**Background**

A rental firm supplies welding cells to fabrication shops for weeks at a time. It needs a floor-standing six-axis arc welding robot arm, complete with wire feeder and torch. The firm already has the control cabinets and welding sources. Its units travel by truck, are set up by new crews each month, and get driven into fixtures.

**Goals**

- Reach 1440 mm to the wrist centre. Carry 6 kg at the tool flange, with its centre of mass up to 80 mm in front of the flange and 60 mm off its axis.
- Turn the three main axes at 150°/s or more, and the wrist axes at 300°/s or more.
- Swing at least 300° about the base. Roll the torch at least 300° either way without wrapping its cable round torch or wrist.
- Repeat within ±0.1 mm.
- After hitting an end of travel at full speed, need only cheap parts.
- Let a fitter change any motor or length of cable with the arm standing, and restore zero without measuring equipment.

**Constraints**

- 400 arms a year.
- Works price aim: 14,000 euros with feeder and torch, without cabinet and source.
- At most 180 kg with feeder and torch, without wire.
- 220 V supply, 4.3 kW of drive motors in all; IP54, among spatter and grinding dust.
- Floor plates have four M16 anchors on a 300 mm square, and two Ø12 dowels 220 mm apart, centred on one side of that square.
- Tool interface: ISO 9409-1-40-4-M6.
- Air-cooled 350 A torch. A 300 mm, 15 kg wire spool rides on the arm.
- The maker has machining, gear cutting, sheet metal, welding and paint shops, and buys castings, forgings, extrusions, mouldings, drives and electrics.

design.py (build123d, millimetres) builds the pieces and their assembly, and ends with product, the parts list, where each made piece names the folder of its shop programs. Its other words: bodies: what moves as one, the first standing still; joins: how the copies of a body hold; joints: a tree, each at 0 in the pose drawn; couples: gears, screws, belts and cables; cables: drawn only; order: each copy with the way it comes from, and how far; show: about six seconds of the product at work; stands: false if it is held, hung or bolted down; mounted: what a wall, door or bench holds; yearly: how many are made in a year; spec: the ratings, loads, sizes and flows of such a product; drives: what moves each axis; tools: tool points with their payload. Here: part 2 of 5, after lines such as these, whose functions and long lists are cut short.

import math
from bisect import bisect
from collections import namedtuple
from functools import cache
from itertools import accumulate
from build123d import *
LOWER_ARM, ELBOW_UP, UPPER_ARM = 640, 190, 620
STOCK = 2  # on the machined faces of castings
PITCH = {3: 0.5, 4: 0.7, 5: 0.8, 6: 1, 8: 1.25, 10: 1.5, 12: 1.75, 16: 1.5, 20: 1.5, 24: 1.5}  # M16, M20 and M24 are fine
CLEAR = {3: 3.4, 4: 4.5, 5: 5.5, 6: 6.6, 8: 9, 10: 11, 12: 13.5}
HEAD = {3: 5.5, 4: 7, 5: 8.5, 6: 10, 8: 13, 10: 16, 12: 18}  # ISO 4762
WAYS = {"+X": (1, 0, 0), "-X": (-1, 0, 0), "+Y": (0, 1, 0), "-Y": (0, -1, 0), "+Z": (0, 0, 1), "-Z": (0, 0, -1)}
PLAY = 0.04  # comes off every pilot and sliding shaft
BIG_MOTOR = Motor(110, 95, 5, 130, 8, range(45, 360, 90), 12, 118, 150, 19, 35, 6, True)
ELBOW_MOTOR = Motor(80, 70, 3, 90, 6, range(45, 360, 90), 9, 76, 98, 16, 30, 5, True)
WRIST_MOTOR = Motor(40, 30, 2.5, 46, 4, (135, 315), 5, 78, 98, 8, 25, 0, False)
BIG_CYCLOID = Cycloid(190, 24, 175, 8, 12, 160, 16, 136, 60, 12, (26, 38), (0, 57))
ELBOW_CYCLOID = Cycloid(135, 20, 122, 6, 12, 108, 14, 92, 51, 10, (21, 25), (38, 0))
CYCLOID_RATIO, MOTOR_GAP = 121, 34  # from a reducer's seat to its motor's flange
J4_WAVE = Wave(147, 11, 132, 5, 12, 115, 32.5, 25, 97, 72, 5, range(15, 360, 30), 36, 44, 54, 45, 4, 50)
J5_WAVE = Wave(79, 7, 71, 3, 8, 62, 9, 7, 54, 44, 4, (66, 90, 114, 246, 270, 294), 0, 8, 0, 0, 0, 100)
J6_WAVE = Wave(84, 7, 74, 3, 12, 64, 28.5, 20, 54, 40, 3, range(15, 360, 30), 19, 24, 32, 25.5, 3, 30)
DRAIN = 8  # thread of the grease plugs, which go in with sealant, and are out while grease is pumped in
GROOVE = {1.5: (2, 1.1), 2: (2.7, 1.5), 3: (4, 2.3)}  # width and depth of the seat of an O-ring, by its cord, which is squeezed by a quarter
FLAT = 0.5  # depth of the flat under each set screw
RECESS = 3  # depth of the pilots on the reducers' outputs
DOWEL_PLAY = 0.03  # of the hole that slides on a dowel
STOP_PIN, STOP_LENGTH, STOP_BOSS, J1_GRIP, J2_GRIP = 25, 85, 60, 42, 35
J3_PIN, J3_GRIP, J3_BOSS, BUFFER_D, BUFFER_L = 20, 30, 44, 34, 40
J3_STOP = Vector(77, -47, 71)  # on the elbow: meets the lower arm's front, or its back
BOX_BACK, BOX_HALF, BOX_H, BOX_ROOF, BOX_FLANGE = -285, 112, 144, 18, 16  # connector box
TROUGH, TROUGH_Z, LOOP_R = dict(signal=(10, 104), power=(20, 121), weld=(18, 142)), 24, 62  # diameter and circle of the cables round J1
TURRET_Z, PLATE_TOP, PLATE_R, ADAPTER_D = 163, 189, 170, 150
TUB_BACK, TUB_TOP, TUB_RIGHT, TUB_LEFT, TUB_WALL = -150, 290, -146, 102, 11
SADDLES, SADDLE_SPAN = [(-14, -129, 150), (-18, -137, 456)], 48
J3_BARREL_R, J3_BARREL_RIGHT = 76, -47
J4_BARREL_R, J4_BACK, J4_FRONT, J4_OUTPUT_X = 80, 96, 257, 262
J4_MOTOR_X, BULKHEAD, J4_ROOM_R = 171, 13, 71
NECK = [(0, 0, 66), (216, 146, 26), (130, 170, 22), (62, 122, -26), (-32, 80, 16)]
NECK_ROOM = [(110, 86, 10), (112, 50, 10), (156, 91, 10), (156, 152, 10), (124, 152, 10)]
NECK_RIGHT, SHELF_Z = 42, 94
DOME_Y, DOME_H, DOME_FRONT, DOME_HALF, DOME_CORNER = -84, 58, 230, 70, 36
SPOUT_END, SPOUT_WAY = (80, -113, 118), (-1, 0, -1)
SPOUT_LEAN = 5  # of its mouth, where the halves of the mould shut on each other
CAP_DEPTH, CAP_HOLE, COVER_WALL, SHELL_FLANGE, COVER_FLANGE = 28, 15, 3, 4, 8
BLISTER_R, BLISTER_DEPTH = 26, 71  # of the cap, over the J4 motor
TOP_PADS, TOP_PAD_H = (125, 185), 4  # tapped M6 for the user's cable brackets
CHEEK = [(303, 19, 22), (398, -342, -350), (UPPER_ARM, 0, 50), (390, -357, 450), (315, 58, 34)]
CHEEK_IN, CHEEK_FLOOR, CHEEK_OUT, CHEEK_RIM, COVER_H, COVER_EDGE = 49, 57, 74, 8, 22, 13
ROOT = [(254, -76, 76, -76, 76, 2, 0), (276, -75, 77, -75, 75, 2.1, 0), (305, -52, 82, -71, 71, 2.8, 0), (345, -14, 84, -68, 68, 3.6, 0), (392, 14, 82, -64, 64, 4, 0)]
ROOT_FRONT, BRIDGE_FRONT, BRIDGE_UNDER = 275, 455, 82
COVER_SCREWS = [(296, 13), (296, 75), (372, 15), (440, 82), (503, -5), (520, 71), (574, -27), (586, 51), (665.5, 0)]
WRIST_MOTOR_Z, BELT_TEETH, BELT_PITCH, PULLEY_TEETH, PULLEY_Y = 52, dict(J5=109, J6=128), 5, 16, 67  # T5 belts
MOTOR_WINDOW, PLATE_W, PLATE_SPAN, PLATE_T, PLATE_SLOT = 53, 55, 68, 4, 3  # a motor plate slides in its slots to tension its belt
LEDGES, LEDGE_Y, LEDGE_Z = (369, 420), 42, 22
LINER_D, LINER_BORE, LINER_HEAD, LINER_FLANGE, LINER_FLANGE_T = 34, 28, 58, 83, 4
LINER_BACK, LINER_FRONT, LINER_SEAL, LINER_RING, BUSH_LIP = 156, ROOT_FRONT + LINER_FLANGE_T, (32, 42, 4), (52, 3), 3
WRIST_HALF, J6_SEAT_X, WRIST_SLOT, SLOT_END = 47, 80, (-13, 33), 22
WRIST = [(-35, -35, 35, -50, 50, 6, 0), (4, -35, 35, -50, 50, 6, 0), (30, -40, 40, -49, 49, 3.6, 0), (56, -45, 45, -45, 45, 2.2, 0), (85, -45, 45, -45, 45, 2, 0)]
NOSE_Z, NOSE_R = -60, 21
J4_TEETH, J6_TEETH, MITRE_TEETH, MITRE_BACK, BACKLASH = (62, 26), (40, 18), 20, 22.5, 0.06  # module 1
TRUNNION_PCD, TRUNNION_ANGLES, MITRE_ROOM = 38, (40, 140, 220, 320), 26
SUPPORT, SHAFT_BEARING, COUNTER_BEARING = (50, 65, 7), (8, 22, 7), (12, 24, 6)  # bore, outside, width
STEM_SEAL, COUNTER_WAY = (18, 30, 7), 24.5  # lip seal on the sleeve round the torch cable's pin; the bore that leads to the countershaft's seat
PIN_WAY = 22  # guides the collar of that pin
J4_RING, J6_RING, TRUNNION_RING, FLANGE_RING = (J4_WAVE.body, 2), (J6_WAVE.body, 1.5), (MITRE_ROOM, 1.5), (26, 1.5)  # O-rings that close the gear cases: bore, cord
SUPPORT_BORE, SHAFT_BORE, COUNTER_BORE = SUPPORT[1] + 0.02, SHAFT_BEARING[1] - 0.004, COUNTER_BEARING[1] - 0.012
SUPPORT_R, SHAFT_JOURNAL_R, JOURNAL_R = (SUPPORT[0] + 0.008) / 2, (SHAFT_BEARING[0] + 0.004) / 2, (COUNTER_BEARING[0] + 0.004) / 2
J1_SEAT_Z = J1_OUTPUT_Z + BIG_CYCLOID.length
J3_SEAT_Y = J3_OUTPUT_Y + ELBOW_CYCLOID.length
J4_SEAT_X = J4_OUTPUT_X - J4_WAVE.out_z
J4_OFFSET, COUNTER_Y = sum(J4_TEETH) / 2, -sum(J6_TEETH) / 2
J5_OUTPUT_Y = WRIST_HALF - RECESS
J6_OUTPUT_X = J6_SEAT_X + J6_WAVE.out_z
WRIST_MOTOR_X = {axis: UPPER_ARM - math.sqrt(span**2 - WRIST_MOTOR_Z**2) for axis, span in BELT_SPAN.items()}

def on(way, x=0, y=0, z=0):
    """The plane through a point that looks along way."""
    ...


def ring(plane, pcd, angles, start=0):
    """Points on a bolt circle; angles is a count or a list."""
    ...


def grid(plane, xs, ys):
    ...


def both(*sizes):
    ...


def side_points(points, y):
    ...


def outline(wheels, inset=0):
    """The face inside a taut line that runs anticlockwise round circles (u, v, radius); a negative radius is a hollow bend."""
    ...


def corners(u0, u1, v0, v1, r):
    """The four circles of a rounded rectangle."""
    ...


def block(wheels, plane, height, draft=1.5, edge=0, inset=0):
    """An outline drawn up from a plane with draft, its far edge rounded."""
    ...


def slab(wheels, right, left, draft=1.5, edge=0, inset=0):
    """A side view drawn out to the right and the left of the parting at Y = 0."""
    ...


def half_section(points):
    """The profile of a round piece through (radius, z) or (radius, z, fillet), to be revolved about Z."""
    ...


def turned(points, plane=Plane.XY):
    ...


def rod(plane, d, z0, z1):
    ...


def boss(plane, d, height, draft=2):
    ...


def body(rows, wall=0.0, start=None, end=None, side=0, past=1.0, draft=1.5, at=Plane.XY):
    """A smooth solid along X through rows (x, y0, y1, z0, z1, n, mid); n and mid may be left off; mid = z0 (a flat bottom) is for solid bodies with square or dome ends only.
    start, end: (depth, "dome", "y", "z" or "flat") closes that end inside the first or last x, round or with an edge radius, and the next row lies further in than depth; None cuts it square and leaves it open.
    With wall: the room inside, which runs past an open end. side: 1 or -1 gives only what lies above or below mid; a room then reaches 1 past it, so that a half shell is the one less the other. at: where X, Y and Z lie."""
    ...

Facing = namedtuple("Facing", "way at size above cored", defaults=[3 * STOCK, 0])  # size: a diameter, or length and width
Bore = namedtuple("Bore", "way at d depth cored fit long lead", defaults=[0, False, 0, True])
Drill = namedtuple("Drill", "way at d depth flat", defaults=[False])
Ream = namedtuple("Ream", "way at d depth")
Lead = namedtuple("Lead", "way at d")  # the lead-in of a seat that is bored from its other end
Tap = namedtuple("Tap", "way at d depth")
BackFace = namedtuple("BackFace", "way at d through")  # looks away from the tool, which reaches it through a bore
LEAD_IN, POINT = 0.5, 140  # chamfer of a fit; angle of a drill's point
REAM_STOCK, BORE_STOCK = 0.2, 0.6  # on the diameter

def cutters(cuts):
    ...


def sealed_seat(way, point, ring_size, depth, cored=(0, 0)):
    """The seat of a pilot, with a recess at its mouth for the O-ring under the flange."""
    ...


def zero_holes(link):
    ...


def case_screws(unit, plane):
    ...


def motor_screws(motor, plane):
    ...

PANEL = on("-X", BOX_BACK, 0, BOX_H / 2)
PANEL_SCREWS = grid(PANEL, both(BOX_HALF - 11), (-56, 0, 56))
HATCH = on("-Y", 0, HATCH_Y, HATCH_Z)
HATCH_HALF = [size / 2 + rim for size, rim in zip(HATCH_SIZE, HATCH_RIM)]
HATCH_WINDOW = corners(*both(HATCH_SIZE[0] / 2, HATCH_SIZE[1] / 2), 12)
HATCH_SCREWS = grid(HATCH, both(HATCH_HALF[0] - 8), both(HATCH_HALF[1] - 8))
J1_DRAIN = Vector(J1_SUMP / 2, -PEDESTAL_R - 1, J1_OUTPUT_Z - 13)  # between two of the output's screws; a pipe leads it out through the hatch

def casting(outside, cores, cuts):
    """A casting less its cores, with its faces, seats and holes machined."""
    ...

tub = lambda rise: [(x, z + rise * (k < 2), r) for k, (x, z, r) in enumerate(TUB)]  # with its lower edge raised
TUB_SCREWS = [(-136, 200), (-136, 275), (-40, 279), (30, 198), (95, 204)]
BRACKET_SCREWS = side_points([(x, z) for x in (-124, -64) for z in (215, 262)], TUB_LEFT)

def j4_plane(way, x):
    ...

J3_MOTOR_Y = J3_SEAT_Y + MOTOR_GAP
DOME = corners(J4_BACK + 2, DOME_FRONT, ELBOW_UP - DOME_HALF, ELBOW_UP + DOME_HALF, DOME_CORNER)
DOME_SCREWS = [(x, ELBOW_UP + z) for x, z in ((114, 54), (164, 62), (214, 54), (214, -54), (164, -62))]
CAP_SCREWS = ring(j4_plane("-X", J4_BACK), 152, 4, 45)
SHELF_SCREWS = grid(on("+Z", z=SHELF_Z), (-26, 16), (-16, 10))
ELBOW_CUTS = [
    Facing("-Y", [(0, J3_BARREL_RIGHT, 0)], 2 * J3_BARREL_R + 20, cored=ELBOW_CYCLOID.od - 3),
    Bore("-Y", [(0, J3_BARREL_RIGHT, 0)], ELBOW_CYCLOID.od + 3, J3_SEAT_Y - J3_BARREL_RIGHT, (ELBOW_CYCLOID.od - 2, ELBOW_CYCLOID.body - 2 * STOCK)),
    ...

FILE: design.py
ELBOW_HOLES = [Tap("+Z", [(x, 0, ELBOW_UP + J4_BARREL_R + TOP_PAD_H) for x in TOP_PADS], 6, 8), *zero_holes("elbow")]


@cache
def elbow_outside():
    r, left = J4_BARREL_R, J3_MOTOR_Y + STOCK
    with BuildPart() as elbow:
        add(turned([(0, J3_BARREL_RIGHT - STOCK), (J3_BARREL_R - 1, J3_BARREL_RIGHT - STOCK), (J3_BARREL_R, 0), (J3_BARREL_R - 1, left, 5), (0, left)], on("+Y")))
        add(block(NECK, Plane.XZ, NECK_RIGHT, 1.5, 14))
        add(mirror(block(NECK, Plane.XZ, J3_MOTOR_Y - 1, 1.5, 9), Plane.XZ, mode=Mode.PRIVATE))
        add(turned([(0, J4_BACK - 5), (r, J4_BACK - STOCK), (r, J4_FRONT + STOCK), (0, J4_FRONT + 5)], j4_plane("+X", 0)))
        add(block(DOME, Plane.XZ, STOCK - DOME_Y, 1.2, inset=-2))
        add(boss(on("-Y", *J3_STOP).offset(-8), J3_BOSS, 8 + STOCK))
        add([slab(corners(x - 9, x + 9, ELBOW_UP + r - 7, ELBOW_UP + r + TOP_PAD_H, 3), 9, 9, 1.5, 2) for x in TOP_PADS])
    return elbow.part


@cache
def elbow_cores():
    """The room of the J4 drive with the hollow of the neck and the dome's window, and the seat of the J3 drive."""
    unit, seat, wall = ELBOW_CYCLOID, J4_WAVE.body / 2 - STOCK, J4_MOTOR_X - STOCK
    mouth, gears = J4_WAVE.od / 2 - 1.5, J4_SEAT_X - J4_WAVE.depth
    with BuildPart() as room:
        add(turned([(0, J4_BACK - 44), (J4_ROOM_R, J4_BACK - 40), (J4_ROOM_R, wall), (19, wall), (19, J4_MOTOR_X + BULKHEAD), (68, J4_MOTOR_X + BULKHEAD, 4), (68, gears, 4), (seat, gears),
                    (seat, J4_SEAT_X + STOCK), (mouth, J4_SEAT_X + STOCK), (mouth, J4_FRONT + 40), (0, J4_FRONT + 44)], j4_plane("+X", 0)))
        add(slab(NECK_ROOM, NECK_RIGHT - 8, J3_MOTOR_Y - 9, 1, 6))
        add(block(corners(J4_BACK + 14, wall - 4, ELBOW_UP - 44, ELBOW_UP + 42, 14), on("-Y", y=-40), 76, 1))
    wide, seat, pilot, floor = unit.od / 2 - 1, unit.body / 2 - STOCK, ELBOW_MOTOR.pilot / 2 - STOCK, J3_SEAT_Y + unit.pilot_l
    drive = [(0, J3_BARREL_RIGHT - 30), (wide - 3, J3_BARREL_RIGHT - 30), (wide, J3_BARREL_RIGHT - STOCK), (wide, J3_SEAT_Y - STOCK), (seat, J3_SEAT_Y - STOCK), (seat, floor), (pilot, floor),
             (pilot, J3_MOTOR_Y + STOCK), (pilot - 3, J3_MOTOR_Y + 30), (0, J3_MOTOR_Y + 30)]
    return [room.part, turned(drive, on("+Y"))]


def make_elbow():
    return casting(elbow_outside(), elbow_cores(), ELBOW_CUTS + ELBOW_HOLES)


SPOUT = Plane((SPOUT_END[0], DOME_Y, SPOUT_END[2]), -Vector(SPOUT_WAY), (0, -1, 0))
SPOUT_FLARE = [(back, -half, half, -high, high, 2.8, 0) for back, half, high in ((0, 23, 51), (22, 25, 52), (44, 33, 53), (66, 43, 53), (92, 48, 53))]
SPOUT_MOUTH = Plane(SPOUT.origin, z_dir=SPOUT.x_dir - SPOUT.z_dir * math.tan(math.radians(SPOUT_LEAN))).offset(0.5)


def dome_middle(p):
    """The nearest point between the centres of the dome's corners."""
    (x0, z0, _), _, (x1, z1, _), _ = DOME
    return Vector(min(max(p.X, x0), x1), p.Y, min(max(p.Z, z0), z1))


def screw_bay(p, r):
    """Round a screw of the dome, and from there squarely out through the wall."""
    return block([(-12, 0, r), (0, 0, r)], Plane(p, dome_middle(p) - p, (0, -1, 0)), DOME_H, -1)


@cache
def dome_room():
    with BuildPart() as room:
        add(block(DOME, on("-Y", y=DOME_Y), DOME_H - COVER_WALL, 9, 24 - COVER_WALL, COVER_WALL))
        add(body(SPOUT_FLARE, COVER_WALL, side=1, at=SPOUT).split(SPOUT_MOUTH))
        add([screw_bay(p, 7) for p in side_points(DOME_SCREWS, DOME_Y)], mode=Mode.SUBTRACT)
    return room.part


def make_elbow_dome():
    """Covers the plugs of the elbow; the harness comes in by the spout."""
    with BuildPart() as dome:
        add(block(DOME, on("-Y", y=DOME_Y), DOME_H, 9, 24))
        add(body(SPOUT_FLARE, side=1, at=SPOUT).split(SPOUT_MOUTH))
        add(dome_room(), mode=Mode.SUBTRACT)
        add([screw_bay(p, 4.25) for p in side_points(DOME_SCREWS, DOME_Y - SHELL_FLANGE)], mode=Mode.SUBTRACT)
        add([rod(on("-Y", *p), CLEAR[4], 0, SHELL_FLANGE) for p in side_points(DOME_SCREWS, DOME_Y)], mode=Mode.SUBTRACT)
    return dome.part


CAP_LIP, CAP_FILLET = CAP_DEPTH - 6, COVER_WALL / 2


def blister(inset):
    r, top = BLISTER_R - inset, BLISTER_DEPTH - inset
    return turned([(0, 0), (r, 0), (r - 1.3, top, 8 - inset), (0, top)], on("+Z", y=J4_OFFSET))


@cache
def cap_room():
    r, floor = J4_ROOM_R - COVER_WALL, CAP_DEPTH - COVER_WALL
    with BuildPart() as room:
        revolve(half_section([(0, -1), (J4_ROOM_R + 1, -1), (J4_ROOM_R + 1, 0), (r, 0, COVER_WALL), (r - 1, floor, 5), (CAP_HOLE + 2.5, floor, CAP_FILLET), (CAP_HOLE + 2.4, CAP_LIP), (0, CAP_LIP)]), Axis.Z)
        add(blister(COVER_WALL))
    return room.part


def make_elbow_cap():
    """Covers the J4 motor; the torch cable passes through its middle."""
    with BuildPart() as cap:
        revolve(half_section([(CAP_HOLE, 0), (J4_BARREL_R, 0), (J4_BARREL_R - 0.1, SHELL_FLANGE, 1), (J4_ROOM_R, SHELL_FLANGE, CAP_FILLET), (J4_ROOM_R - 1, CAP_DEPTH, 8), (CAP_HOLE + 0.2, CAP_DEPTH, 1.5), (CAP_HOLE, CAP_LIP)]), Axis.Z)
        add(blister(0))
        fillet(cap.edges(Select.NEW).filter_by_position(Axis.Z, SHELL_FLANGE, CAP_DEPTH + 0.1), CAP_FILLET)
        add(cap_room(), mode=Mode.SUBTRACT)
        with Locations(*[j4_plane("-X", J4_BACK).to_local_coords(p) for p in CAP_SCREWS]):
            Cylinder(CLEAR[4] / 2, 2 * SHELL_FLANGE, mode=Mode.SUBTRACT)
    return cap.part


# ---------------------------------------------------------------- upper arm

ROOT_FACE = J4_OUTPUT_X - RECESS
ROOT_SCREWS = ring(on("+X", LINER_FRONT), J4_WAVE.out_pcd, J4_WAVE.out_angles)
LEDGE_SCREWS = grid(on("-Z", z=LEDGE_Z), LEDGES, both(LEDGE_Y))
CHEEKS = dict(J5=("+Y", 1), J6=("-Y", -1))
SUPPORT_Y = CHEEK_IN + 0.5
CHEEK_BOX = ((ROOT_FACE + UPPER_ARM + 54) / 2, 22), (UPPER_ARM + 60 - ROOT_FACE, 156)  # middle and size of the face that takes a belt cover


def plate_screws(axis):
    way, side = CHEEKS[axis]
    return [Vector(WRIST_MOTOR_X[axis] + u, side * CHEEK_FLOOR, WRIST_MOTOR_Z) for u in both(PLATE_SPAN / 2)]


def cheek_cuts(axis):
    way, side = CHEEKS[axis]
    (x, z), size = CHEEK_BOX
    return [Facing(way, [(x, side * CHEEK_OUT, z)], size),
            Tap(way, side_points(COVER_SCREWS, side * CHEEK_OUT), 4, 10),
            Bore(way, [(WRIST_MOTOR_X[axis], side * (CHEEK_FLOOR + STOCK), WRIST_MOTOR_Z)], PLATE_W + 1, STOCK, long=PLATE_SPAN - 26),
            Bore(way, [(WRIST_MOTOR_X[axis], side * (CHEEK_FLOOR + STOCK), WRIST_MOTOR_Z)], MOTOR_WINDOW, CHEEK_FLOOR - CHEEK_IN + STOCK + 1, long=PLATE_SLOT),
            Tap(way, plate_screws(axis), 4, CHEEK_FLOOR - CHEEK_IN + 2),
            Bore(way, [(UPPER_ARM, side * (CHEEK_FLOOR + STOCK), 0)], J5_WAVE.od + 1, STOCK)]


UPPER_ARM_CUTS = [
    *cheek_cuts("J5"),
    Bore("+Y", [(UPPER_ARM, CHEEK_FLOOR, 0)], J5_WAVE.body - BORE_STOCK, CHEEK_FLOOR - CHEEK_IN + 1),
    Lead("+Y", [(UPPER_ARM, CHEEK_FLOOR, 0)], J5_WAVE.body),
    Tap("+Y", case_screws(J5_WAVE, on("+Y", UPPER_ARM, CHEEK_FLOOR)), J5_WAVE.screw, CHEEK_FLOOR - CHEEK_IN + 1.5),
    *cheek_cuts("J6"),
    # both seats on the J5 axis are bored in one clamping
    Bore("-Y", [(UPPER_ARM, -CHEEK_FLOOR, 0)], SUPPORT_BORE, CHEEK_FLOOR - CHEEK_IN + 1, fit=True),
    Bore("-Y", [(UPPER_ARM, CHEEK_IN - 1, 0)], J5_WAVE.body, CHEEK_FLOOR - CHEEK_IN + 2, J5_WAVE.body - BORE_STOCK, True, lead=False),
    Facing("-X", [(ROOT_FACE, 0, 0)], 158, 8),
    Bore("-X", [(ROOT_FACE, 0, 0)], J4_WAVE.output, RECESS, fit=True),
    Bore("-X", [(J4_OUTPUT_X, 0, 0)], LINER_HEAD, ROOT_FRONT + STOCK - J4_OUTPUT_X + 1, fit=True),
    BackFace("-X", [(ROOT_FRONT, 0, 0)], LINER_FLANGE + 3, LINER_HEAD),  # seat of the liner's flange, cut in one clamping with the pilot
    Drill("-X", ring(on("+X", J4_OUTPUT_X), J4_WAVE.out_pcd, J4_WAVE.out_angles), CLEAR[J4_WAVE.out_screw], ROOT_FRONT - J4_OUTPUT_X + 1),
    Tap("-Z", LEDGE_SCREWS, 4, 8),
]


def ears(plane, height, d=16):
    return [boss(plane.shift_origin(plane.from_local_coords((x, z, 0))), d, height, 1) for x, z in COVER_SCREWS]


@cache
def upper_arm_outside():
    height = CHEEK_OUT + STOCK
    with BuildPart() as right:
        add(block(CHEEK, Plane.XZ, height, 1, inset=-1.3))
        add(ears(Plane.XZ, height, 17)[4:6])
    with BuildPart() as pocket:
        add(mirror(block(CHEEK, on("-Y", y=height + 1), height + 1 - CHEEK_FLOOR - STOCK + 0.5, 2, 2, CHEEK_RIM - 1), Plane.XZ, mode=Mode.PRIVATE))
        floor = on("-Y", y=-CHEEK_FLOOR)
        add(ears(floor, 22, 19)[:1] + ears(floor, 22, 15)[1:-1] + ears(floor, 22, 10.5)[-1:], mode=Mode.SUBTRACT)
    with BuildPart() as arm:
        add(body(ROOT, at=on("+Y").rotated((180, 0, 0))))
        add(slab(corners(ROOT_FACE - 4, UPPER_ARM, -120, 120, 2), 90, 90, 1.2), mode=Mode.INTERSECT)  # draft of the root
        add([right.part, right.part.mirror(Plane.XZ)])
        add([pocket.part, pocket.part.mirror(Plane.XZ)], mode=Mode.SUBTRACT)
    return arm.part


@cache
def upper_arm_cores():
    """The gap of the fork, and the room for two motors under the bridge."""
    root, end = ROOT_FRONT + STOCK, UPPER_ARM + 90
    with BuildPart() as gap:
        add(block([*corners(root, end, -110, BRIDGE_UNDER, 24)[:3], (330, BRIDGE_UNDER - 30, 30), (root + 20, 42, 20)], on("-Y", y=CHEEK_IN), 2 * CHEEK_IN, 0))
        add(block(corners(BRIDGE_FRONT, end, 0, 125, 10), on("-Y", y=CHEEK_IN), 2 * CHEEK_IN, 0))
        for x in LEDGES:
            for y in both(LEDGE_Y + 4):
                add(block([(0, v, 6.5) for v in both(4)], on("+Z", x, y, LEDGE_Z), 12, 0), mode=Mode.SUBTRACT)
    return [gap.part]


def make_upper_arm():
    return casting(upper_arm_outside(), upper_arm_cores(), UPPER_ARM_CUTS + zero_holes("upper arm"))


def belt_cover_cuts(side):
    way, back = ("+Y", "-Y")[::side]
    (x, z), size = CHEEK_BOX
    return [Facing(back, [(x, side * CHEEK_OUT, z)], size),
            Drill(way, side_points(COVER_SCREWS, side * (CHEEK_OUT + COVER_H)), 8.5, COVER_H - COVER_FLANGE, True),
            Drill(way, side_points(COVER_SCREWS, side * (CHEEK_OUT + COVER_FLANGE)), CLEAR[4], COVER_FLANGE + 1)]


COVER_RIM = on("-Y", y=STOCK - CHEEK_OUT)


def handed(shape, side):
    return shape.mirror(Plane.XZ) if side > 0 else shape


@cache
def belt_cover_outside(side):
    with BuildPart() as cover:
        add(block(CHEEK, COVER_RIM, COVER_H + STOCK, 3, COVER_EDGE))
        add(ears(COVER_RIM, COVER_FLANGE + STOCK + 1, 14.5)[4:6])
    return handed(cover.part, side)


@cache
def belt_cover_cores(side):
    """The room of the belt, with its print."""
    with BuildPart() as room:
        add(block(CHEEK, COVER_RIM, COVER_H + STOCK - 4, 3, COVER_EDGE - 4, 4))
        add([boss(on("+Y", x, -CHEEK_OUT - COVER_H, z), 16, COVER_H + STOCK + 1) for x, z in COVER_SCREWS], mode=Mode.SUBTRACT)
        add(block(CHEEK, COVER_RIM.offset(-20), 21, -3, inset=17.5))
    return [handed(room.part, side)]


def make_right_belt_cover():
    return casting(belt_cover_outside(-1), belt_cover_cores(-1), belt_cover_cuts(-1))


def make_left_belt_cover():
    return casting(belt_cover_outside(1), belt_cover_cores(1), belt_cover_cuts(1))


# ---------------------------------------------------------------- wrist

J5_WEB = 6
J5_WEB_SCREWS = ring(on("-Y", y=J5_OUTPUT_Y - J5_WEB), J5_WAVE.out_pcd, J5_WAVE.out_angles)
TRUNNION_SCREWS = ring(on("-Y", y=-WRIST_HALF), TRUNNION_PCD, TRUNNION_ANGLES)
COUNTER_SEAT_X, WRIST_BACK = MITRE_BACK + 2 * COUNTER_BEARING[2], -33
J6_FLOOR_X = COUNTER_SEAT_X - 0.5
STEM_SEAL_X = J6_FLOOR_X - STEM_SEAL[2] - 0.3
J6_INLET, J6_OUTLET = Vector(41, 0, 45), Vector(41, 0, -44)  # grease ports of the J6 gears
MITRE_INLET = Vector(17, COUNTER_Y, -41)  # grease for the mitre gears, which leaves by the bore plug
BEARING_STOP = Vector(MITRE_BACK - 2.1, -WRIST_HALF, 0)  # a set screw behind the countershaft's bearings, set with sealant
WRIST_CUTS = [
    Facing("+X", [(J6_SEAT_X, 0, -18)], (96, 132)),
    *sealed_seat("+X", (J6_SEAT_X, 0, 0), J6_RING, J6_WAVE.depth + 1, (J6_WAVE.body - 2 * STOCK, J6_TEETH[0] + 2)),
    Bore("+X", [(J6_SEAT_X - J6_WAVE.depth - 1, 0, 0)], J6_TEETH[0] + 6, J6_SEAT_X - J6_WAVE.depth - 1 - J6_FLOOR_X, (J6_TEETH[0] + 2, 24)),
    Bore("+X", [(J6_FLOOR_X, 0, 0)], STEM_SEAL[1], J6_FLOOR_X - STEM_SEAL_X, (24, PIN_WAY - 2 * STOCK), True),
    Bore("+X", [(STEM_SEAL_X, 0, 0)], PIN_WAY, STEM_SEAL_X - SLOT_END + 2, PIN_WAY - 2 * STOCK),
    Tap("+X", case_screws(J6_WAVE, on("+X", J6_SEAT_X)), J6_WAVE.screw, 8.5),
    Facing("-X", [(WRIST_BACK, 0, 0)], (100, 40)),
    Bore("-X", [(WRIST_BACK, COUNTER_Y, 0)], COUNTER_WAY, MITRE_BACK - 0.5 - WRIST_BACK, fit=True),
    Bore("-X", [(MITRE_BACK - 0.5, COUNTER_Y, 0)], COUNTER_BORE, COUNTER_SEAT_X - MITRE_BACK + 0.5, fit=True, lead=False),
    Drill("-X", [(COUNTER_SEAT_X, COUNTER_Y, 0)], J6_TEETH[1] + 3, 14, True),
    Facing("+Y", [(0, WRIST_HALF, 0)], (110, 84)),
    Bore("+Y", [(0, WRIST_HALF, 0)], J5_WAVE.output, RECESS, fit=True),
    Drill("+Y", [p + (0, J5_WEB, 0) for p in J5_WEB_SCREWS], CLEAR[J5_WAVE.out_screw], J5_WEB + 7),
    Facing("-Y", [(0, -WRIST_HALF, 0)], (110, 84)),
    *sealed_seat("-Y", (0, -WRIST_HALF, 0), TRUNNION_RING, WRIST_HALF + COUNTER_Y - 2),
    Drill("-Y", [Vector(p.X, -WRIST_HALF, p.Z) for p in J5_WEB_SCREWS], HEAD[4] + 0.5, WRIST_HALF + J5_OUTPUT_Y - J5_WEB, True),  # the driver's way to the J5 screws
    Tap("-Y", TRUNNION_SCREWS, 4, 8.5),
    Tap("-Y", [BEARING_STOP], 4, 8),
]
WRIST_HOLES = [Drill("+Z", [J6_INLET], 4, 24), Tap("+Z", [J6_INLET], 6, 8), Drill("-Z", [J6_OUTLET], 4, 24), Tap("-Z", [J6_OUTLET], DRAIN, 14),
               Drill("-Z", [MITRE_INLET], 4, 30), Tap("-Z", [MITRE_INLET], 6, 8), *zero_holes("wrist")]


@cache
def wrist_outside():
    rows, front = [(x, y0, y1, z0, z1, n, mid) for x, z0, z1, y0, y1, n, mid in WRIST], J6_SEAT_X + 2 * STOCK
    with BuildPart() as wrist:
        add(body(rows, start=(35, "y")))
        add(block([(0, 0, 43), (0, -NOSE_Z, NOSE_R)], on("-X", front).rotated((0, -2, 0)), 36, 2, 10))
        add([boss(on(way, *p).offset(-8), 12, 8) for way, p in (("+Z", J6_INLET), ("-Z", MITRE_INLET))])
        half = block(corners(-60, front, -70, 70, 2), Plane.XY, 90, 1.2)
        add(half.fuse(half.mirror(Plane.XY)), mode=Mode.INTERSECT)
    return wrist.part


@cache
def wrist_cores():
    """The slot for the torch cable, and the seat of the J6 drive."""
    seat, gear, pin = J6_WAVE.body / 2 - STOCK, J6_TEETH[0] / 2 + 1, PIN_WAY / 2 - STOCK
    with BuildPart() as core:
        add(block(corners(-60, SLOT_END, *WRIST_SLOT, 5), on("+Z", z=-60), 120, 0))
        add(turned([(0, SLOT_END - 2), (pin, SLOT_END - 2), (pin, STEM_SEAL_X + STOCK), (12, STEM_SEAL_X + STOCK), (12, COUNTER_SEAT_X + 1.5), (gear, COUNTER_SEAT_X + 1.5),
                    (gear, J6_SEAT_X - J6_WAVE.depth + 1), (seat, J6_SEAT_X - J6_WAVE.depth + 1), (seat, J6_SEAT_X + 30), (0, J6_SEAT_X + 30)], on("+X")))
    return [core.part]


def make_wrist():
    return casting(wrist_outside(), wrist_cores(), WRIST_CUTS + WRIST_HOLES)


# ---------------------------------------------------------------- turned pieces and gears

def lathed(profile, cuts=(), teeth=None):
    """A profile revolved about Z, with its holes; teeth: count, and where they start and end."""
    with BuildPart() as piece:
        revolve(half_section(profile), Axis.Z)
        if teeth:
            count, z0, z1 = teeth
            with BuildSketch(Plane.XY.offset(z0)):
                Circle(count / 2 + 2)
                add(spur(count), mode=Mode.SUBTRACT)
            extrude(amount=z1 - z0, mode=Mode.SUBTRACT)
        if cuts:
            add(cutters(cuts), mode=Mode.SUBTRACT)
    return piece.part


def spur(teeth, module=1):
    """An involute gear of 20 degrees, a gap on +X."""
    pitch, press = module * teeth / 2, math.radians(20)
    base, root, tip = pitch * math.cos(press), pitch - 1.25 * module, pitch + module
    involute = lambda r: math.tan(a := math.acos(min(base / r, 1))) - a
    gap = lambda r: (math.pi * module / 2 + BACKLASH) / (2 * pitch) - involute(pitch) + involute(r)
    at = lambda r, a: (r * math.cos(a), r * math.sin(a))
    edges, step = [], math.tau / teeth
    for a in (k * step for k in range(teeth)):
        up, down = [at(r, a + gap(r)) for r in (root, pitch, tip)], [at(r, a + step - gap(r)) for r in (tip, pitch, root)]
        edges += [Edge.make_line(at(root, a - gap(root)), up[0]), Edge.make_three_point_arc(*up), Edge.make_line(up[2], down[0]), Edge.make_three_point_arc(*down)]
    return Face(Wire(edges))


C = LEAD_IN
# J1 motor adapter, from the reducer's seat up
ADAPTER_FLANGE, ADAPTER_ROOM, ADAPTER_PILOT = TURRET_Z - J1_SEAT_Z, BIG_CYCLOID.pilot_l + 2, ADAPTER_D - 0.15
ADAPTER = [(BIG_CYCLOID.body / 2 + C, 0), (BIG_CYCLOID.od / 2 - C, 0), (BIG_CYCLOID.od / 2, C), (BIG_CYCLOID.od / 2, ADAPTER_FLANGE), (ADAPTER_PILOT / 2, ADAPTER_FLANGE),
           (ADAPTER_PILOT / 2, MOTOR_GAP - 1), (ADAPTER_D / 2 - 1, MOTOR_GAP), (BIG_MOTOR.pilot / 2 + C, MOTOR_GAP), (BIG_MOTOR.pilot / 2, MOTOR_GAP - C), (BIG_MOTOR.pilot / 2, ADAPTER_ROOM),
           (BIG_CYCLOID.body / 2 - 8, ADAPTER_ROOM), (BIG_CYCLOID.body / 2, ADAPTER_ROOM - 1.5), (BIG_CYCLOID.body / 2, C)]
J1_NIPPLES = ring(on("+Z", z=MOTOR_GAP), 132, (90, 270))
ADAPTER_CUTS = [Drill("+Z", case_screws(BIG_CYCLOID, on("+Z", z=ADAPTER_FLANGE)), CLEAR[BIG_CYCLOID.screw], ADAPTER_FLANGE + 1),
                Tap("+Z", motor_screws(BIG_MOTOR, on("+Z", z=MOTOR_GAP)), BIG_MOTOR.screw, 10), Tap("+Z", J1_NIPPLES, 6, MOTOR_GAP - ADAPTER_ROOM + 3)]


def make_j1_adapter():
    return lathed(ADAPTER, ADAPTER_CUTS)


# Gears on the hollow units' input hubs: width, depth of the pilot
GEAR_SIZES = dict(J4=(J4_WAVE, J4_TEETH[0], 10, 3), J6=(J6_WAVE, J6_TEETH[0], 8, 2))


def input_gear(axis):
    unit, teeth, width, pilot = GEAR_SIZES[axis]
    bore, hub = unit.bore / 2 + 0.5, unit.hub / 2
    profile = [(bore, 0), (teeth / 2 + 1, 0), (teeth / 2 + 1, width), (hub + C, width), (hub, width - C), (hub, width - pilot), (bore, width - pilot)]
    return profile, [Drill("-Z", ring(on("-Z"), unit.hub_pcd, 6), CLEAR[unit.hub_screw], width - pilot + 0.5)], (teeth, 0, width)


def make_j4_gear():
    return lathed(*input_gear("J4"))


def make_j6_gear():
    return lathed(*input_gear("J6"))


PINION_HUB, PINION_HUB_L, PINION_W, SHAFT_D = 18, 8, 10, 8
PINION = [(SHAFT_D / 2 + C, 0), (PINION_HUB / 2 - C, 0), (PINION_HUB / 2, C), (PINION_HUB / 2, PINION_HUB_L), (J4_TEETH[1] / 2 + 1, PINION_HUB_L),
          (J4_TEETH[1] / 2 + 1, PINION_HUB_L + PINION_W), (SHAFT_D / 2, PINION_HUB_L + PINION_W), (SHAFT_D / 2, C)]
PINION_CUTS = [Tap("+X", [(PINION_HUB / 2, 0, PINION_HUB_L / 2)], 4, PINION_HUB / 2 - 1.5)]


def make_j4_pinion():
    return lathed(PINION, PINION_CUTS, (J4_TEETH[1], PINION_HUB_L, PINION_HUB_L + PINION_W))


# Countershaft of J6, from the apex of the mitre gears, and the cross shaft on the J5 axis
MITRE_FRONT, MITRE_SCREW_Z, SLIDE_R = 8, MITRE_BACK - 5, SHAFT_D / 2 - 0.01
COUNTER_TEETH = (J6_TEETH[1], COUNTER_SEAT_X + 3, COUNTER_SEAT_X + 3 + PINION_W)
COUNTERSHAFT = [(0, MITRE_FRONT), (SLIDE_R - C, MITRE_FRONT), (SLIDE_R, MITRE_FRONT + C), (SLIDE_R, MITRE_BACK + 0.2), (JOURNAL_R - C, MITRE_BACK + 0.2), (JOURNAL_R, MITRE_BACK + 0.2 + C),
                (JOURNAL_R, COUNTER_SEAT_X), (7.5, COUNTER_SEAT_X), (7.5, COUNTER_TEETH[1]), (J6_TEETH[1] / 2 + 1, COUNTER_TEETH[1]), (J6_TEETH[1] / 2 + 1, COUNTER_TEETH[2]), (0, COUNTER_TEETH[2])]
PULLEY_L, PULLEY_HUB, PULLEY_FLANGE, PULLEY_FACE, BELT_W = 21, 6, 1.5, 12, 10
BELT_Z, COLLAR = PULLEY_HUB + PULLEY_FLANGE + (PULLEY_FACE - BELT_W) / 2, MITRE_BACK + 1
CROSS_END = PULLEY_Y + PULLEY_L + COUNTER_Y
CROSS_SHAFT = [(0, MITRE_FRONT), (SLIDE_R - C, MITRE_FRONT), (SLIDE_R, MITRE_FRONT + C), (SLIDE_R, MITRE_BACK), (5.25, MITRE_BACK), (5.25, COLLAR), (SHAFT_JOURNAL_R, COLLAR),
               (SHAFT_JOURNAL_R, COLLAR + 2 * SHAFT_BEARING[2]), (SLIDE_R, COLLAR + 2 * SHAFT_BEARING[2] + 0.5), (SLIDE_R, CROSS_END - C), (SLIDE_R - C, CROSS_END), (0, CROSS_END)]

COUNTER_FLATS, CROSS_FLATS = ([Bore("+X", [(SHAFT_D / 2, 0, z) for z in places], 5.8, FLAT, long=6)] for places in ([MITRE_SCREW_Z], [MITRE_SCREW_Z, PULLEY_Y + COUNTER_Y + PULLEY_HUB / 2]))


def make_countershaft():
    return lathed(COUNTERSHAFT, COUNTER_FLATS, COUNTER_TEETH)


def make_cross_shaft():
    return lathed(CROSS_SHAFT, CROSS_FLATS)


# Trunnion, from the wrist's right face outward
TRUNNION_SEAT = COLLAR - COUNTER_Y - WRIST_HALF + 2 * SHAFT_BEARING[2]
TRUNNION_L, TRUNNION_GRIP, SPIGOT_R = TRUNNION_SEAT + 1.3, 13, (MITRE_ROOM - PLAY) / 2
SUPPORT_SEAT, SHAFT_SEAT = (SUPPORT_Y - WRIST_HALF, SUPPORT_Y - WRIST_HALF + SUPPORT[2]), (TRUNNION_SEAT - 2 * SHAFT_BEARING[2], TRUNNION_SEAT)
TRUNNION = [(11.3, -3), (SPIGOT_R - C, -3), (SPIGOT_R, C - 3), (SPIGOT_R, 0), (27, 0), (27, SUPPORT_SEAT[0]), (SUPPORT_R, SUPPORT_SEAT[0]), (SUPPORT_R, SUPPORT_SEAT[1] + 0.5),
            (24.9, SUPPORT_SEAT[1] + 1), (24.9, TRUNNION_L - C), (24.9 - C, TRUNNION_L), (9.8, TRUNNION_L), (9.8, TRUNNION_SEAT), (SHAFT_BORE / 2, TRUNNION_SEAT),
            (SHAFT_BORE / 2, SHAFT_SEAT[0]), (11.3, SHAFT_SEAT[0] - 1)]
SNAP_T, SNAP_W, SNAP_GROOVE = 1.5, 2.3, (24.4, SUPPORT_SEAT[1], SUPPORT_SEAT[1] + 1.6)  # ring SW 50 behind the support bearing; its groove: radius, from, to
TRUNNION_CUTS = [Drill("+Z", ring(on("+Z", z=TRUNNION_L), TRUNNION_PCD, TRUNNION_ANGLES), HEAD[4] + 0.5, TRUNNION_L - TRUNNION_GRIP, True),
                 Drill("+Z", ring(on("+Z", z=TRUNNION_GRIP), TRUNNION_PCD, TRUNNION_ANGLES), CLEAR[4], TRUNNION_GRIP + 0.5)]
SPACER_L = PULLEY_Y - WRIST_HALF - TRUNNION_SEAT
PLUG_R = (COUNTER_WAY + 0.07) / 2  # pressed in with sealant
BORE_PLUG = [(DRAIN / 2, 0), (PLUG_R, 0), (PLUG_R, 7), (PLUG_R - C, 8), (DRAIN / 2, 8)]


def make_trunnion():
    r, start, end = SNAP_GROOVE
    with BuildPart() as trunnion:
        add(lathed(TRUNNION, TRUNNION_CUTS))
        revolve(half_section([(r, start), (r + 1, start), (r + 1, end), (r, end)]), Axis.Z, mode=Mode.SUBTRACT)
    return trunnion.part


def make_bore_plug():
    return lathed(BORE_PLUG)


# Tool flange: ISO 9409-1-40-4-M6, with its Ø50 h8 pilot, Ø25 H7 recess and Ø6 H7 dowel hole
FLANGE_R, FLANGE_T, FLANGE_GRIP, TOOL_PCD, TOOL_PILOT, DOWEL = 30, 14, 6.5, 40, 25, 6
STEP_R, STEP_Z, TOOL_FLOOR, SLEEVE_SEAT = (50 - 0.02) / 2, FLANGE_T - 6, FLANGE_T - 4.5, (STEM_SEAL[0] + PLAY) / 2
RING_R, RING_DEPTH = FLANGE_RING[0] / 2 + FLANGE_RING[1], GROOVE[FLANGE_RING[1]][1]
FLANGE = [(J6_WAVE.output / 2 + C, -RECESS), (FLANGE_R, -RECESS), (FLANGE_R, STEP_Z - C), (FLANGE_R - C, STEP_Z), (STEP_R, STEP_Z), (STEP_R, FLANGE_T - C), (STEP_R - C, FLANGE_T),
          (TOOL_PILOT / 2 + C, FLANGE_T), (TOOL_PILOT / 2, FLANGE_T - C), (TOOL_PILOT / 2, TOOL_FLOOR), (SLEEVE_SEAT, TOOL_FLOOR), (SLEEVE_SEAT, 2 + C), (SLEEVE_SEAT + C, 2), (12.6, 2),
          (12.6, RING_DEPTH), (RING_R, RING_DEPTH), (RING_R, 0), (J6_WAVE.output / 2, 0), (J6_WAVE.output / 2, C - RECESS)]
FLANGE_ANGLES = (75, 105, 165, 195, 255, 285)  # those threads of the J6 unit that lie clear of the tool's holes
FLANGE_CUTS = [Drill("+Z", ring(on("+Z", z=FLANGE_T), J6_WAVE.out_pcd, FLANGE_ANGLES), HEAD[3] + 0.5, FLANGE_T - FLANGE_GRIP, True),
               Drill("+Z", ring(on("+Z", z=FLANGE_GRIP), J6_WAVE.out_pcd, FLANGE_ANGLES), CLEAR[3], FLANGE_GRIP + 0.5),
               Tap("+Z", ring(on("+Z", z=FLANGE_T), TOOL_PCD, 4, 45), 6, FLANGE_T + 2.5), Ream("+Z", [(TOOL_PCD / 2, 0, FLANGE_T)], DOWEL, DOWEL)]

# Torch mount: one reamed hole takes the flange's dowel from below and the torch's pin from above, so that the tool point repeats
MOUNT_R, MOUNT_L, MOUNT_GRIP, TORCH_PILOT, TORCH_PCD, TORCH_TURN = 31, 26, 15, 20, 50, 20  # the torch's pilot and screws
MOUNT = [(TORCH_PILOT / 2, -4), ((TOOL_PILOT - PLAY) / 2 - C, -4), ((TOOL_PILOT - PLAY) / 2, C - 4), ((TOOL_PILOT - PLAY) / 2, 0), (MOUNT_R - C, 0), (MOUNT_R, C), (MOUNT_R, MOUNT_L - C),
         (MOUNT_R - C, MOUNT_L), (TORCH_PILOT / 2 + C, MOUNT_L), (TORCH_PILOT / 2, MOUNT_L - C)]


def torch_screws(z):
    return ring(on("+Z", z=z), TORCH_PCD, 4, TORCH_TURN)


MOUNT_CUTS = [Drill("+Z", ring(on("+Z", z=MOUNT_L), TOOL_PCD, 4, 45), HEAD[6] + 0.5, MOUNT_L - MOUNT_GRIP, True), Drill("+Z", ring(on("+Z", z=MOUNT_GRIP), TOOL_PCD, 4, 45), CLEAR[6], MOUNT_GRIP + 0.5),
              Tap("+Z", torch_screws(MOUNT_L), 5, 12), Ream("+Z", [(TOOL_PCD / 2, 0, MOUNT_L)], DOWEL + DOWEL_PLAY, MOUNT_L + 0.5)]

# Stem sleeve: the inner wall of the J6 gear case, which stays shut when the torch is off; its taper opens the seal's lip
SLEEVE_R, SLEEVE_WALL, SLEEVE_BACK = STEM_SEAL[0] / 2, 1, 27.5
SLEEVE_L = J6_OUTPUT_X + TOOL_FLOOR - SLEEVE_BACK
SLEEVE = [(SLEEVE_R - SLEEVE_WALL, 0), (SLEEVE_R - 0.6, 0), (SLEEVE_R, 2), (SLEEVE_R, SLEEVE_L), (SLEEVE_R - SLEEVE_WALL, SLEEVE_L)]


def make_tool_flange():
    return lathed(FLANGE, FLANGE_CUTS + zero_holes("flange"))


def make_torch_mount():
    return lathed(MOUNT, MOUNT_CUTS)

def make_stem_sleeve():
    return lathed(SLEEVE)


# Cable liner: the inner wall of the J4 gear case. Its head is centred in the upper arm, and its flange lies under the arm's twelve screws.
# It goes in last, guided by the wave generator's bore, and a taper of 15 degrees opens the seal's lip
LINER_L, LINER_SEAT, LINER_NECK = LINER_FRONT - LINER_BACK, ROOT_FRONT - LINER_BACK, J4_OUTPUT_X + GROOVE[LINER_RING[1]][1] - LINER_BACK
LIP_R, HEAD_R, LINER_JOURNAL, LINER_MOUTH = LINER_SEAL[0] / 2, (LINER_HEAD - PLAY) / 2, 31, 10
LINER = [(LINER_BORE / 2, 0), (LIP_R - 1.4, 0), (LIP_R, 5.2), (LIP_R, LINER_JOURNAL), (LINER_D / 2, LINER_JOURNAL + 4), (LINER_D / 2, LINER_NECK - 1), (LINER_D / 2 + 1, LINER_NECK),
         (HEAD_R - C, LINER_NECK), (HEAD_R, LINER_NECK + C), (HEAD_R, LINER_SEAT), (LINER_FLANGE / 2, LINER_SEAT), (LINER_FLANGE / 2, LINER_L - C), (LINER_FLANGE / 2 - C, LINER_L),
         (LINER_BORE / 2, LINER_L, LINER_MOUTH)]
LINER_CUTS = [Drill("+Z", ring(on("+Z", z=LINER_L), J4_WAVE.out_pcd, J4_WAVE.out_angles), CLEAR[J4_WAVE.out_screw], LINER_FLANGE_T + 0.5)]

# Stop pin of J1 and J2, p6; a puller screws into its tip
STOP_PIN_R = (STOP_PIN + 0.03) / 2
STOP = [(0, 0), (STOP_PIN_R - 0.8, 0), (STOP_PIN_R, 3), (STOP_PIN_R, STOP_LENGTH - 1), (STOP_PIN_R - 1, STOP_LENGTH), (0, STOP_LENGTH)]
STOP_THREAD = Tap("+Z", [(0, 0, STOP_LENGTH)], 8, 12)


def make_cable_liner():
    return lathed(LINER, LINER_CUTS)


def make_stop_pin():
    return lathed(STOP, [STOP_THREAD])


# ---------------------------------------------------------------- sheet pieces

def cut_sheet(face, thickness, holes):
    """holes: (points, diameter)."""
    with BuildPart() as sheet:
        with BuildSketch():
            add(face)
            for points, d in holes:
                with Locations(*[(p[0], p[1]) for p in map(tuple, points)]):
                    Circle(d / 2, mode=Mode.SUBTRACT)
        extrude(amount=thickness)
    return sheet.part


def folded(path, thickness, plane, width, radius=None):
    """A strip along the middle line path, bent at this inside radius, or at one thickness."""
    with BuildPart() as strip:
        with BuildSketch(plane):
            with BuildLine() as line:
                FilletPolyline(*path, radius=(radius or thickness) + thickness / 2)
            trace(line_width=thickness)
        extrude(amount=width)
    return strip.part


# Connector plate, seen from behind with its Y down
PANEL_T, SOCKETS, SOCKET_CUT, SOCKET_SCREWS = 4, (-70, -18), (35, 62), (32, 83)  # the sockets' levers face away from each other
WELD_SOCKET, WELD_SOCKET_D, EARTH = (62, 34), 24, (26, 40)
BOARD, BOARD_AT, BOARD_HOLES, STANDOFF, CLINCH_HOLE = (84, 58), (44, -17), (76, 50), 12, 4.2
BOARD_T, BOARD_R, BOARD_PLUG = 1.6, 2, (-37, 0)
HOLDERS = [(-16, v) for v in both(10)]  # plus pins of the two AA cell holders
HOLDER_HOLE, HOLDER_HOLES = 2.64, [(2.75, 6), (49.23, -6)]  # Keystone 2460, from the plus pin
BOARD_POINTS = [(BOARD_AT[0] + u, BOARD_AT[1] + v) for u in both(BOARD_HOLES[0] / 2) for v in both(BOARD_HOLES[1] / 2)]
SOCKET_POINTS = [(x + u, v) for x in SOCKETS for u in both(SOCKET_SCREWS[0] / 2) for v in both(SOCKET_SCREWS[1] / 2)]
PANEL_HOLES = [([PANEL.to_local_coords(p) for p in PANEL_SCREWS], CLEAR[5]), ([WELD_SOCKET], WELD_SOCKET_D + 0.4)]
PANEL_EDGE, GASKET_WINDOW, GASKET_T = corners(*both(BOX_HALF - 3, BOX_H / 2 - 8), 8), corners(*both(BOX_HALF - 20, BOX_H / 2 - 15), 8), 3
PANEL_GAP, PANEL_SPACER_D = 2, 8  # the screws clamp through spacers, which leave the foam squeezed by a third


def panel_face():
    return outline(PANEL_EDGE).cut(*[outline(corners(x - SOCKET_CUT[0] / 2, x + SOCKET_CUT[0] / 2, *both(SOCKET_CUT[1] / 2), 3)) for x in SOCKETS])


def make_connector_plate():
    return cut_sheet(panel_face(), PANEL_T, [*PANEL_HOLES, (SOCKET_POINTS, 4), ([EARTH], 6), (BOARD_POINTS, CLINCH_HOLE)])


def make_panel_gasket():
    return cut_sheet(outline(PANEL_EDGE).cut(outline(GASKET_WINDOW)), GASKET_T, [(PANEL_HOLES[0][0], PANEL_SPACER_D + 0.2)])


HATCH_EDGE, HATCH_POINTS = corners(*both(*HATCH_HALF), 8), [HATCH.to_local_coords(p) for p in HATCH_SCREWS]
PIPE_D, PIPE_L, PIPE_THREAD, PIPE_HOLE, PIPE_AT = 14, 110, 10, 18, HATCH.to_local_coords(J1_DRAIN)


def make_hatch_cover():
    return cut_sheet(outline(HATCH_EDGE), PANEL_T, [(HATCH_POINTS, CLEAR[5]), ([PIPE_AT], PIPE_HOLE)])


def make_hatch_gasket():
    return cut_sheet(outline(HATCH_EDGE).cut(outline(HATCH_WINDOW)), GASKET_T, [(HATCH_POINTS, PANEL_SPACER_D + 0.2)])


def make_battery_board():
    holes = [(grid(Plane.XY, both(BOARD_HOLES[0] / 2), both(BOARD_HOLES[1] / 2)), 3.2), ([(x + u, y + v) for x, y in HOLDERS for u, v in HOLDER_HOLES], HOLDER_HOLE)]
    return cut_sheet(outline(corners(*both(BOARD[0] / 2, BOARD[1] / 2), BOARD_R)), BOARD_T, holes)


LID_T, LID = 2, tub(8)


def make_turret_lid():
    return cut_sheet(outline(LID), LID_T, [(TUB_SCREWS, CLEAR[5])])


def motor_plate_face():
    slots = [outline([(u + du, 0, CLEAR[4] / 2) for du in both(PLATE_SLOT / 2)]) for u in both(PLATE_SPAN / 2)]
    return outline([(u, 0, PLATE_W / 2) for u in both((PLATE_SPAN - 30) / 2)]).cut(*slots)


PLATE_TURN = 90  # a wrist motor's socket looks along the arm, where its plug has room


def plate_threads(z):
    return motor_screws(WRIST_MOTOR, Plane.XY.offset(z).rotated((0, 0, PLATE_TURN)))


def make_motor_plate():
    return cut_sheet(motor_plate_face(), PLATE_T, [([(0, 0)], WRIST_MOTOR.pilot + 0.3), (plate_threads(0), WRIST_MOTOR.screw)])


GUARD_T, GUARD_HALF, GUARD_R = 1.5, CHEEK_IN - 1, 30  # under and before the wrist motors, rolled where the torch cable passes
GUARD = [(322, LEDGE_Z - GUARD_T / 2), (BRIDGE_FRONT + 2, LEDGE_Z - GUARD_T / 2), (BRIDGE_FRONT + 2, BRIDGE_UNDER + 4)]


def make_motor_guard():
    with BuildPart() as guard:
        add(folded(GUARD, GUARD_T, on("-Y", y=GUARD_HALF), 2 * GUARD_HALF, GUARD_R))
        with Locations(*LEDGE_SCREWS):
            Cylinder(CLEAR[4] / 2, 10, mode=Mode.SUBTRACT)
    return guard.part


SHELF_T, SHELF_BACK, SHELF_FRONT = 4, -390, 27
SHELF = [(-29, SHELF_Z + SHELF_T / 2), (72, SHELF_Z + SHELF_T / 2), (72, SHELF_Z - 34)]
FEEDER_SCREWS = grid(on("+Z", z=SHELF_Z + SHELF_T), (-280, -176), (-18, 52))


def make_feeder_shelf():
    with BuildPart() as shelf:
        add(folded(SHELF, SHELF_T, on("+X", SHELF_BACK), SHELF_FRONT - SHELF_BACK))
        for points, d in ((SHELF_SCREWS, CLEAR[8]), (FEEDER_SCREWS, 6)):
            with Locations(*points):
                Cylinder(d / 2, 4 * SHELF_T, mode=Mode.SUBTRACT)
    return shelf.part


BRACKET_T, BRACKET_TOP, BRACKET_REACH, CONDUIT_D = 6, 490, 88, 16
SPOOL_AT = (-196, 322)  # for a 300 mm spool
CONDUIT_AT, CONDUIT_HOLE = (-317, 68), CONDUIT_D + 0.5  # over the middle of the winding, and within 10 degrees of its tangent, full or empty
BRACKET_SIDE = [(-335, BRACKET_TOP), (-335, 372), (-146, 198), (-48, 198), (-48, 276), (-240, 436), (-240, BRACKET_TOP)]
BRACKET = [(TUB_LEFT + BRACKET_T / 2, 198), (TUB_LEFT + BRACKET_T / 2, BRACKET_TOP - BRACKET_T / 2), (TUB_LEFT + BRACKET_REACH, BRACKET_TOP - BRACKET_T / 2)]
CONDUIT_TOP = Vector(CONDUIT_AT[0], TUB_LEFT + CONDUIT_AT[1], BRACKET_TOP)


def make_spool_bracket():
    with BuildPart() as bracket:
        add(folded(BRACKET, BRACKET_T, on("+X", -340), 300))
        with BuildSketch(on("-Y", y=TUB_LEFT + BRACKET_REACH + 1)):
            Polygon(*BRACKET_SIDE, align=None)
            with Locations(*[(p.X, p.Z) for p in BRACKET_SCREWS]):
                Circle(CLEAR[8] / 2, mode=Mode.SUBTRACT)
            with Locations(SPOOL_AT):
                Circle(CLEAR[10] / 2, mode=Mode.SUBTRACT)
        extrude(amount=BRACKET_REACH + 2, mode=Mode.INTERSECT)
        with Locations(CONDUIT_TOP):
            Cylinder(CONDUIT_HOLE / 2, 4 * BRACKET_T, mode=Mode.SUBTRACT)
    return bracket.part


WELD_CABLE_D, SADDLE_T, SADDLE_W, LINING = TROUGH["weld"][0], 2, 16, 2
SADDLE_H = WELD_CABLE_D + 2 * LINING - 1  # squeezes the liner
SADDLE_LEG, SADDLE_END = WELD_CABLE_D / 2 + LINING + SADDLE_T / 2, SADDLE_SPAN / 2 + 7
SADDLE = [(-SADDLE_END, SADDLE_T / 2), (-SADDLE_LEG, SADDLE_T / 2), (-SADDLE_LEG, SADDLE_H + SADDLE_T / 2), (SADDLE_LEG, SADDLE_H + SADDLE_T / 2), (SADDLE_LEG, SADDLE_T / 2), (SADDLE_END, SADDLE_T / 2)]


def make_cable_saddle():
    with BuildPart() as saddle:
        add(folded(SADDLE, SADDLE_T, on("-Y", y=SADDLE_W / 2), SADDLE_W))
        with GridLocations(SADDLE_SPAN, 1, 2, 1):
            Cylinder(CLEAR[5] / 2, 4 * SADDLE_T, mode=Mode.SUBTRACT)
    return saddle.part


# ---------------------------------------------------------------- bought parts

def holes(points, d, depth, way="+Z"):
    return [rod(on(way, *p), d, -depth, 0) for p in points]


def threads(points, d, depth, way="+Z", male=False):
    return [{"male": male, "d": d, "pitch": PITCH[d], "from": list(p), "to": list(Vector(p) - Vector(WAYS[way]) * depth)} for p in points]


def hexagon(across, z0, z1):
    return Solid.extrude(Face(Wire.make_polygon(ring(Plane.XY.offset(z0), across / math.cos(math.pi / 6), 6))), (0, 0, z1 - z0))


def brick(x0, x1, y0, y1, z0, z1, r=1):
    return block(corners(x0, x1, y0, y1, r), Plane.XY.offset(z0), z1 - z0, 0)


def unit_part(solids, less=()):
    with BuildPart() as part:
        add(solids)
        if less:
            add(less, mode=Mode.SUBTRACT)
    return part.part


@cache
def cap_screw(d, length):
    head = HEAD[d] / 2
    return unit_part(turned([(0, -length), (0.39 * d, -length), (d / 2, 0.12 * d - length), (d / 2, 0), (head, 0), (head, 0.9 * d), (head - 0.1 * d, d), (0, d)]), hexagon(0.8 * d, 0.45 * d, d))


@cache
def set_screw(d, length):
    return unit_part(turned([(0, -length), (0.39 * d, -length), (d / 2, 0.12 * d - length), (d / 2, 0), (0, 0)]), hexagon(d / 2, -d / 2, 0))


def nut(d, across, height):
    return unit_part(hexagon(across, 0, height), rod(Plane.XY, d, 0, height))


def shaft_flat(d, start, end):
    return brick(d / 2 - FLAT, d, *both(d), start, end, 0.1)


def o_ring(bore, cord=2):
    return Solid.make_torus((bore + cord) / 2, cord / 2)


def hoop(r0, r1, z0, z1):
    return turned([(r0, z0), (r1, z0), (r1, z1), (r0, z1)])


def bearing_rings(bore, outside, width):
    split = bore / 2 + 0.16 * (outside - bore)
    return [hoop(bore / 2, split, 0, width), hoop(split + 0.1, outside / 2, 0, width)]


def sealed_bearing(r0, r1, z0, z1):
    """Both rings as one, with the grooves of its shields."""
    a, b, deep = r0 + 0.3 * (r1 - r0), r1 - 0.3 * (r1 - r0), 0.1 * (z1 - z0)
    return turned([(r0, z0), (a, z0), (a, z0 + deep), (b, z0 + deep), (b, z0), (r1, z0), (r1, z1), (b, z1), (b, z1 - deep), (a, z1 - deep), (a, z1), (r0, z1)])


def dowel_pin(d, length):
    r, end = (d + 0.012) / 2, d / 10  # m6
    return turned([(0, 0), (0.4 * d, 0), (r, end), (r, length - end), (0.4 * d, length), (0, length)])
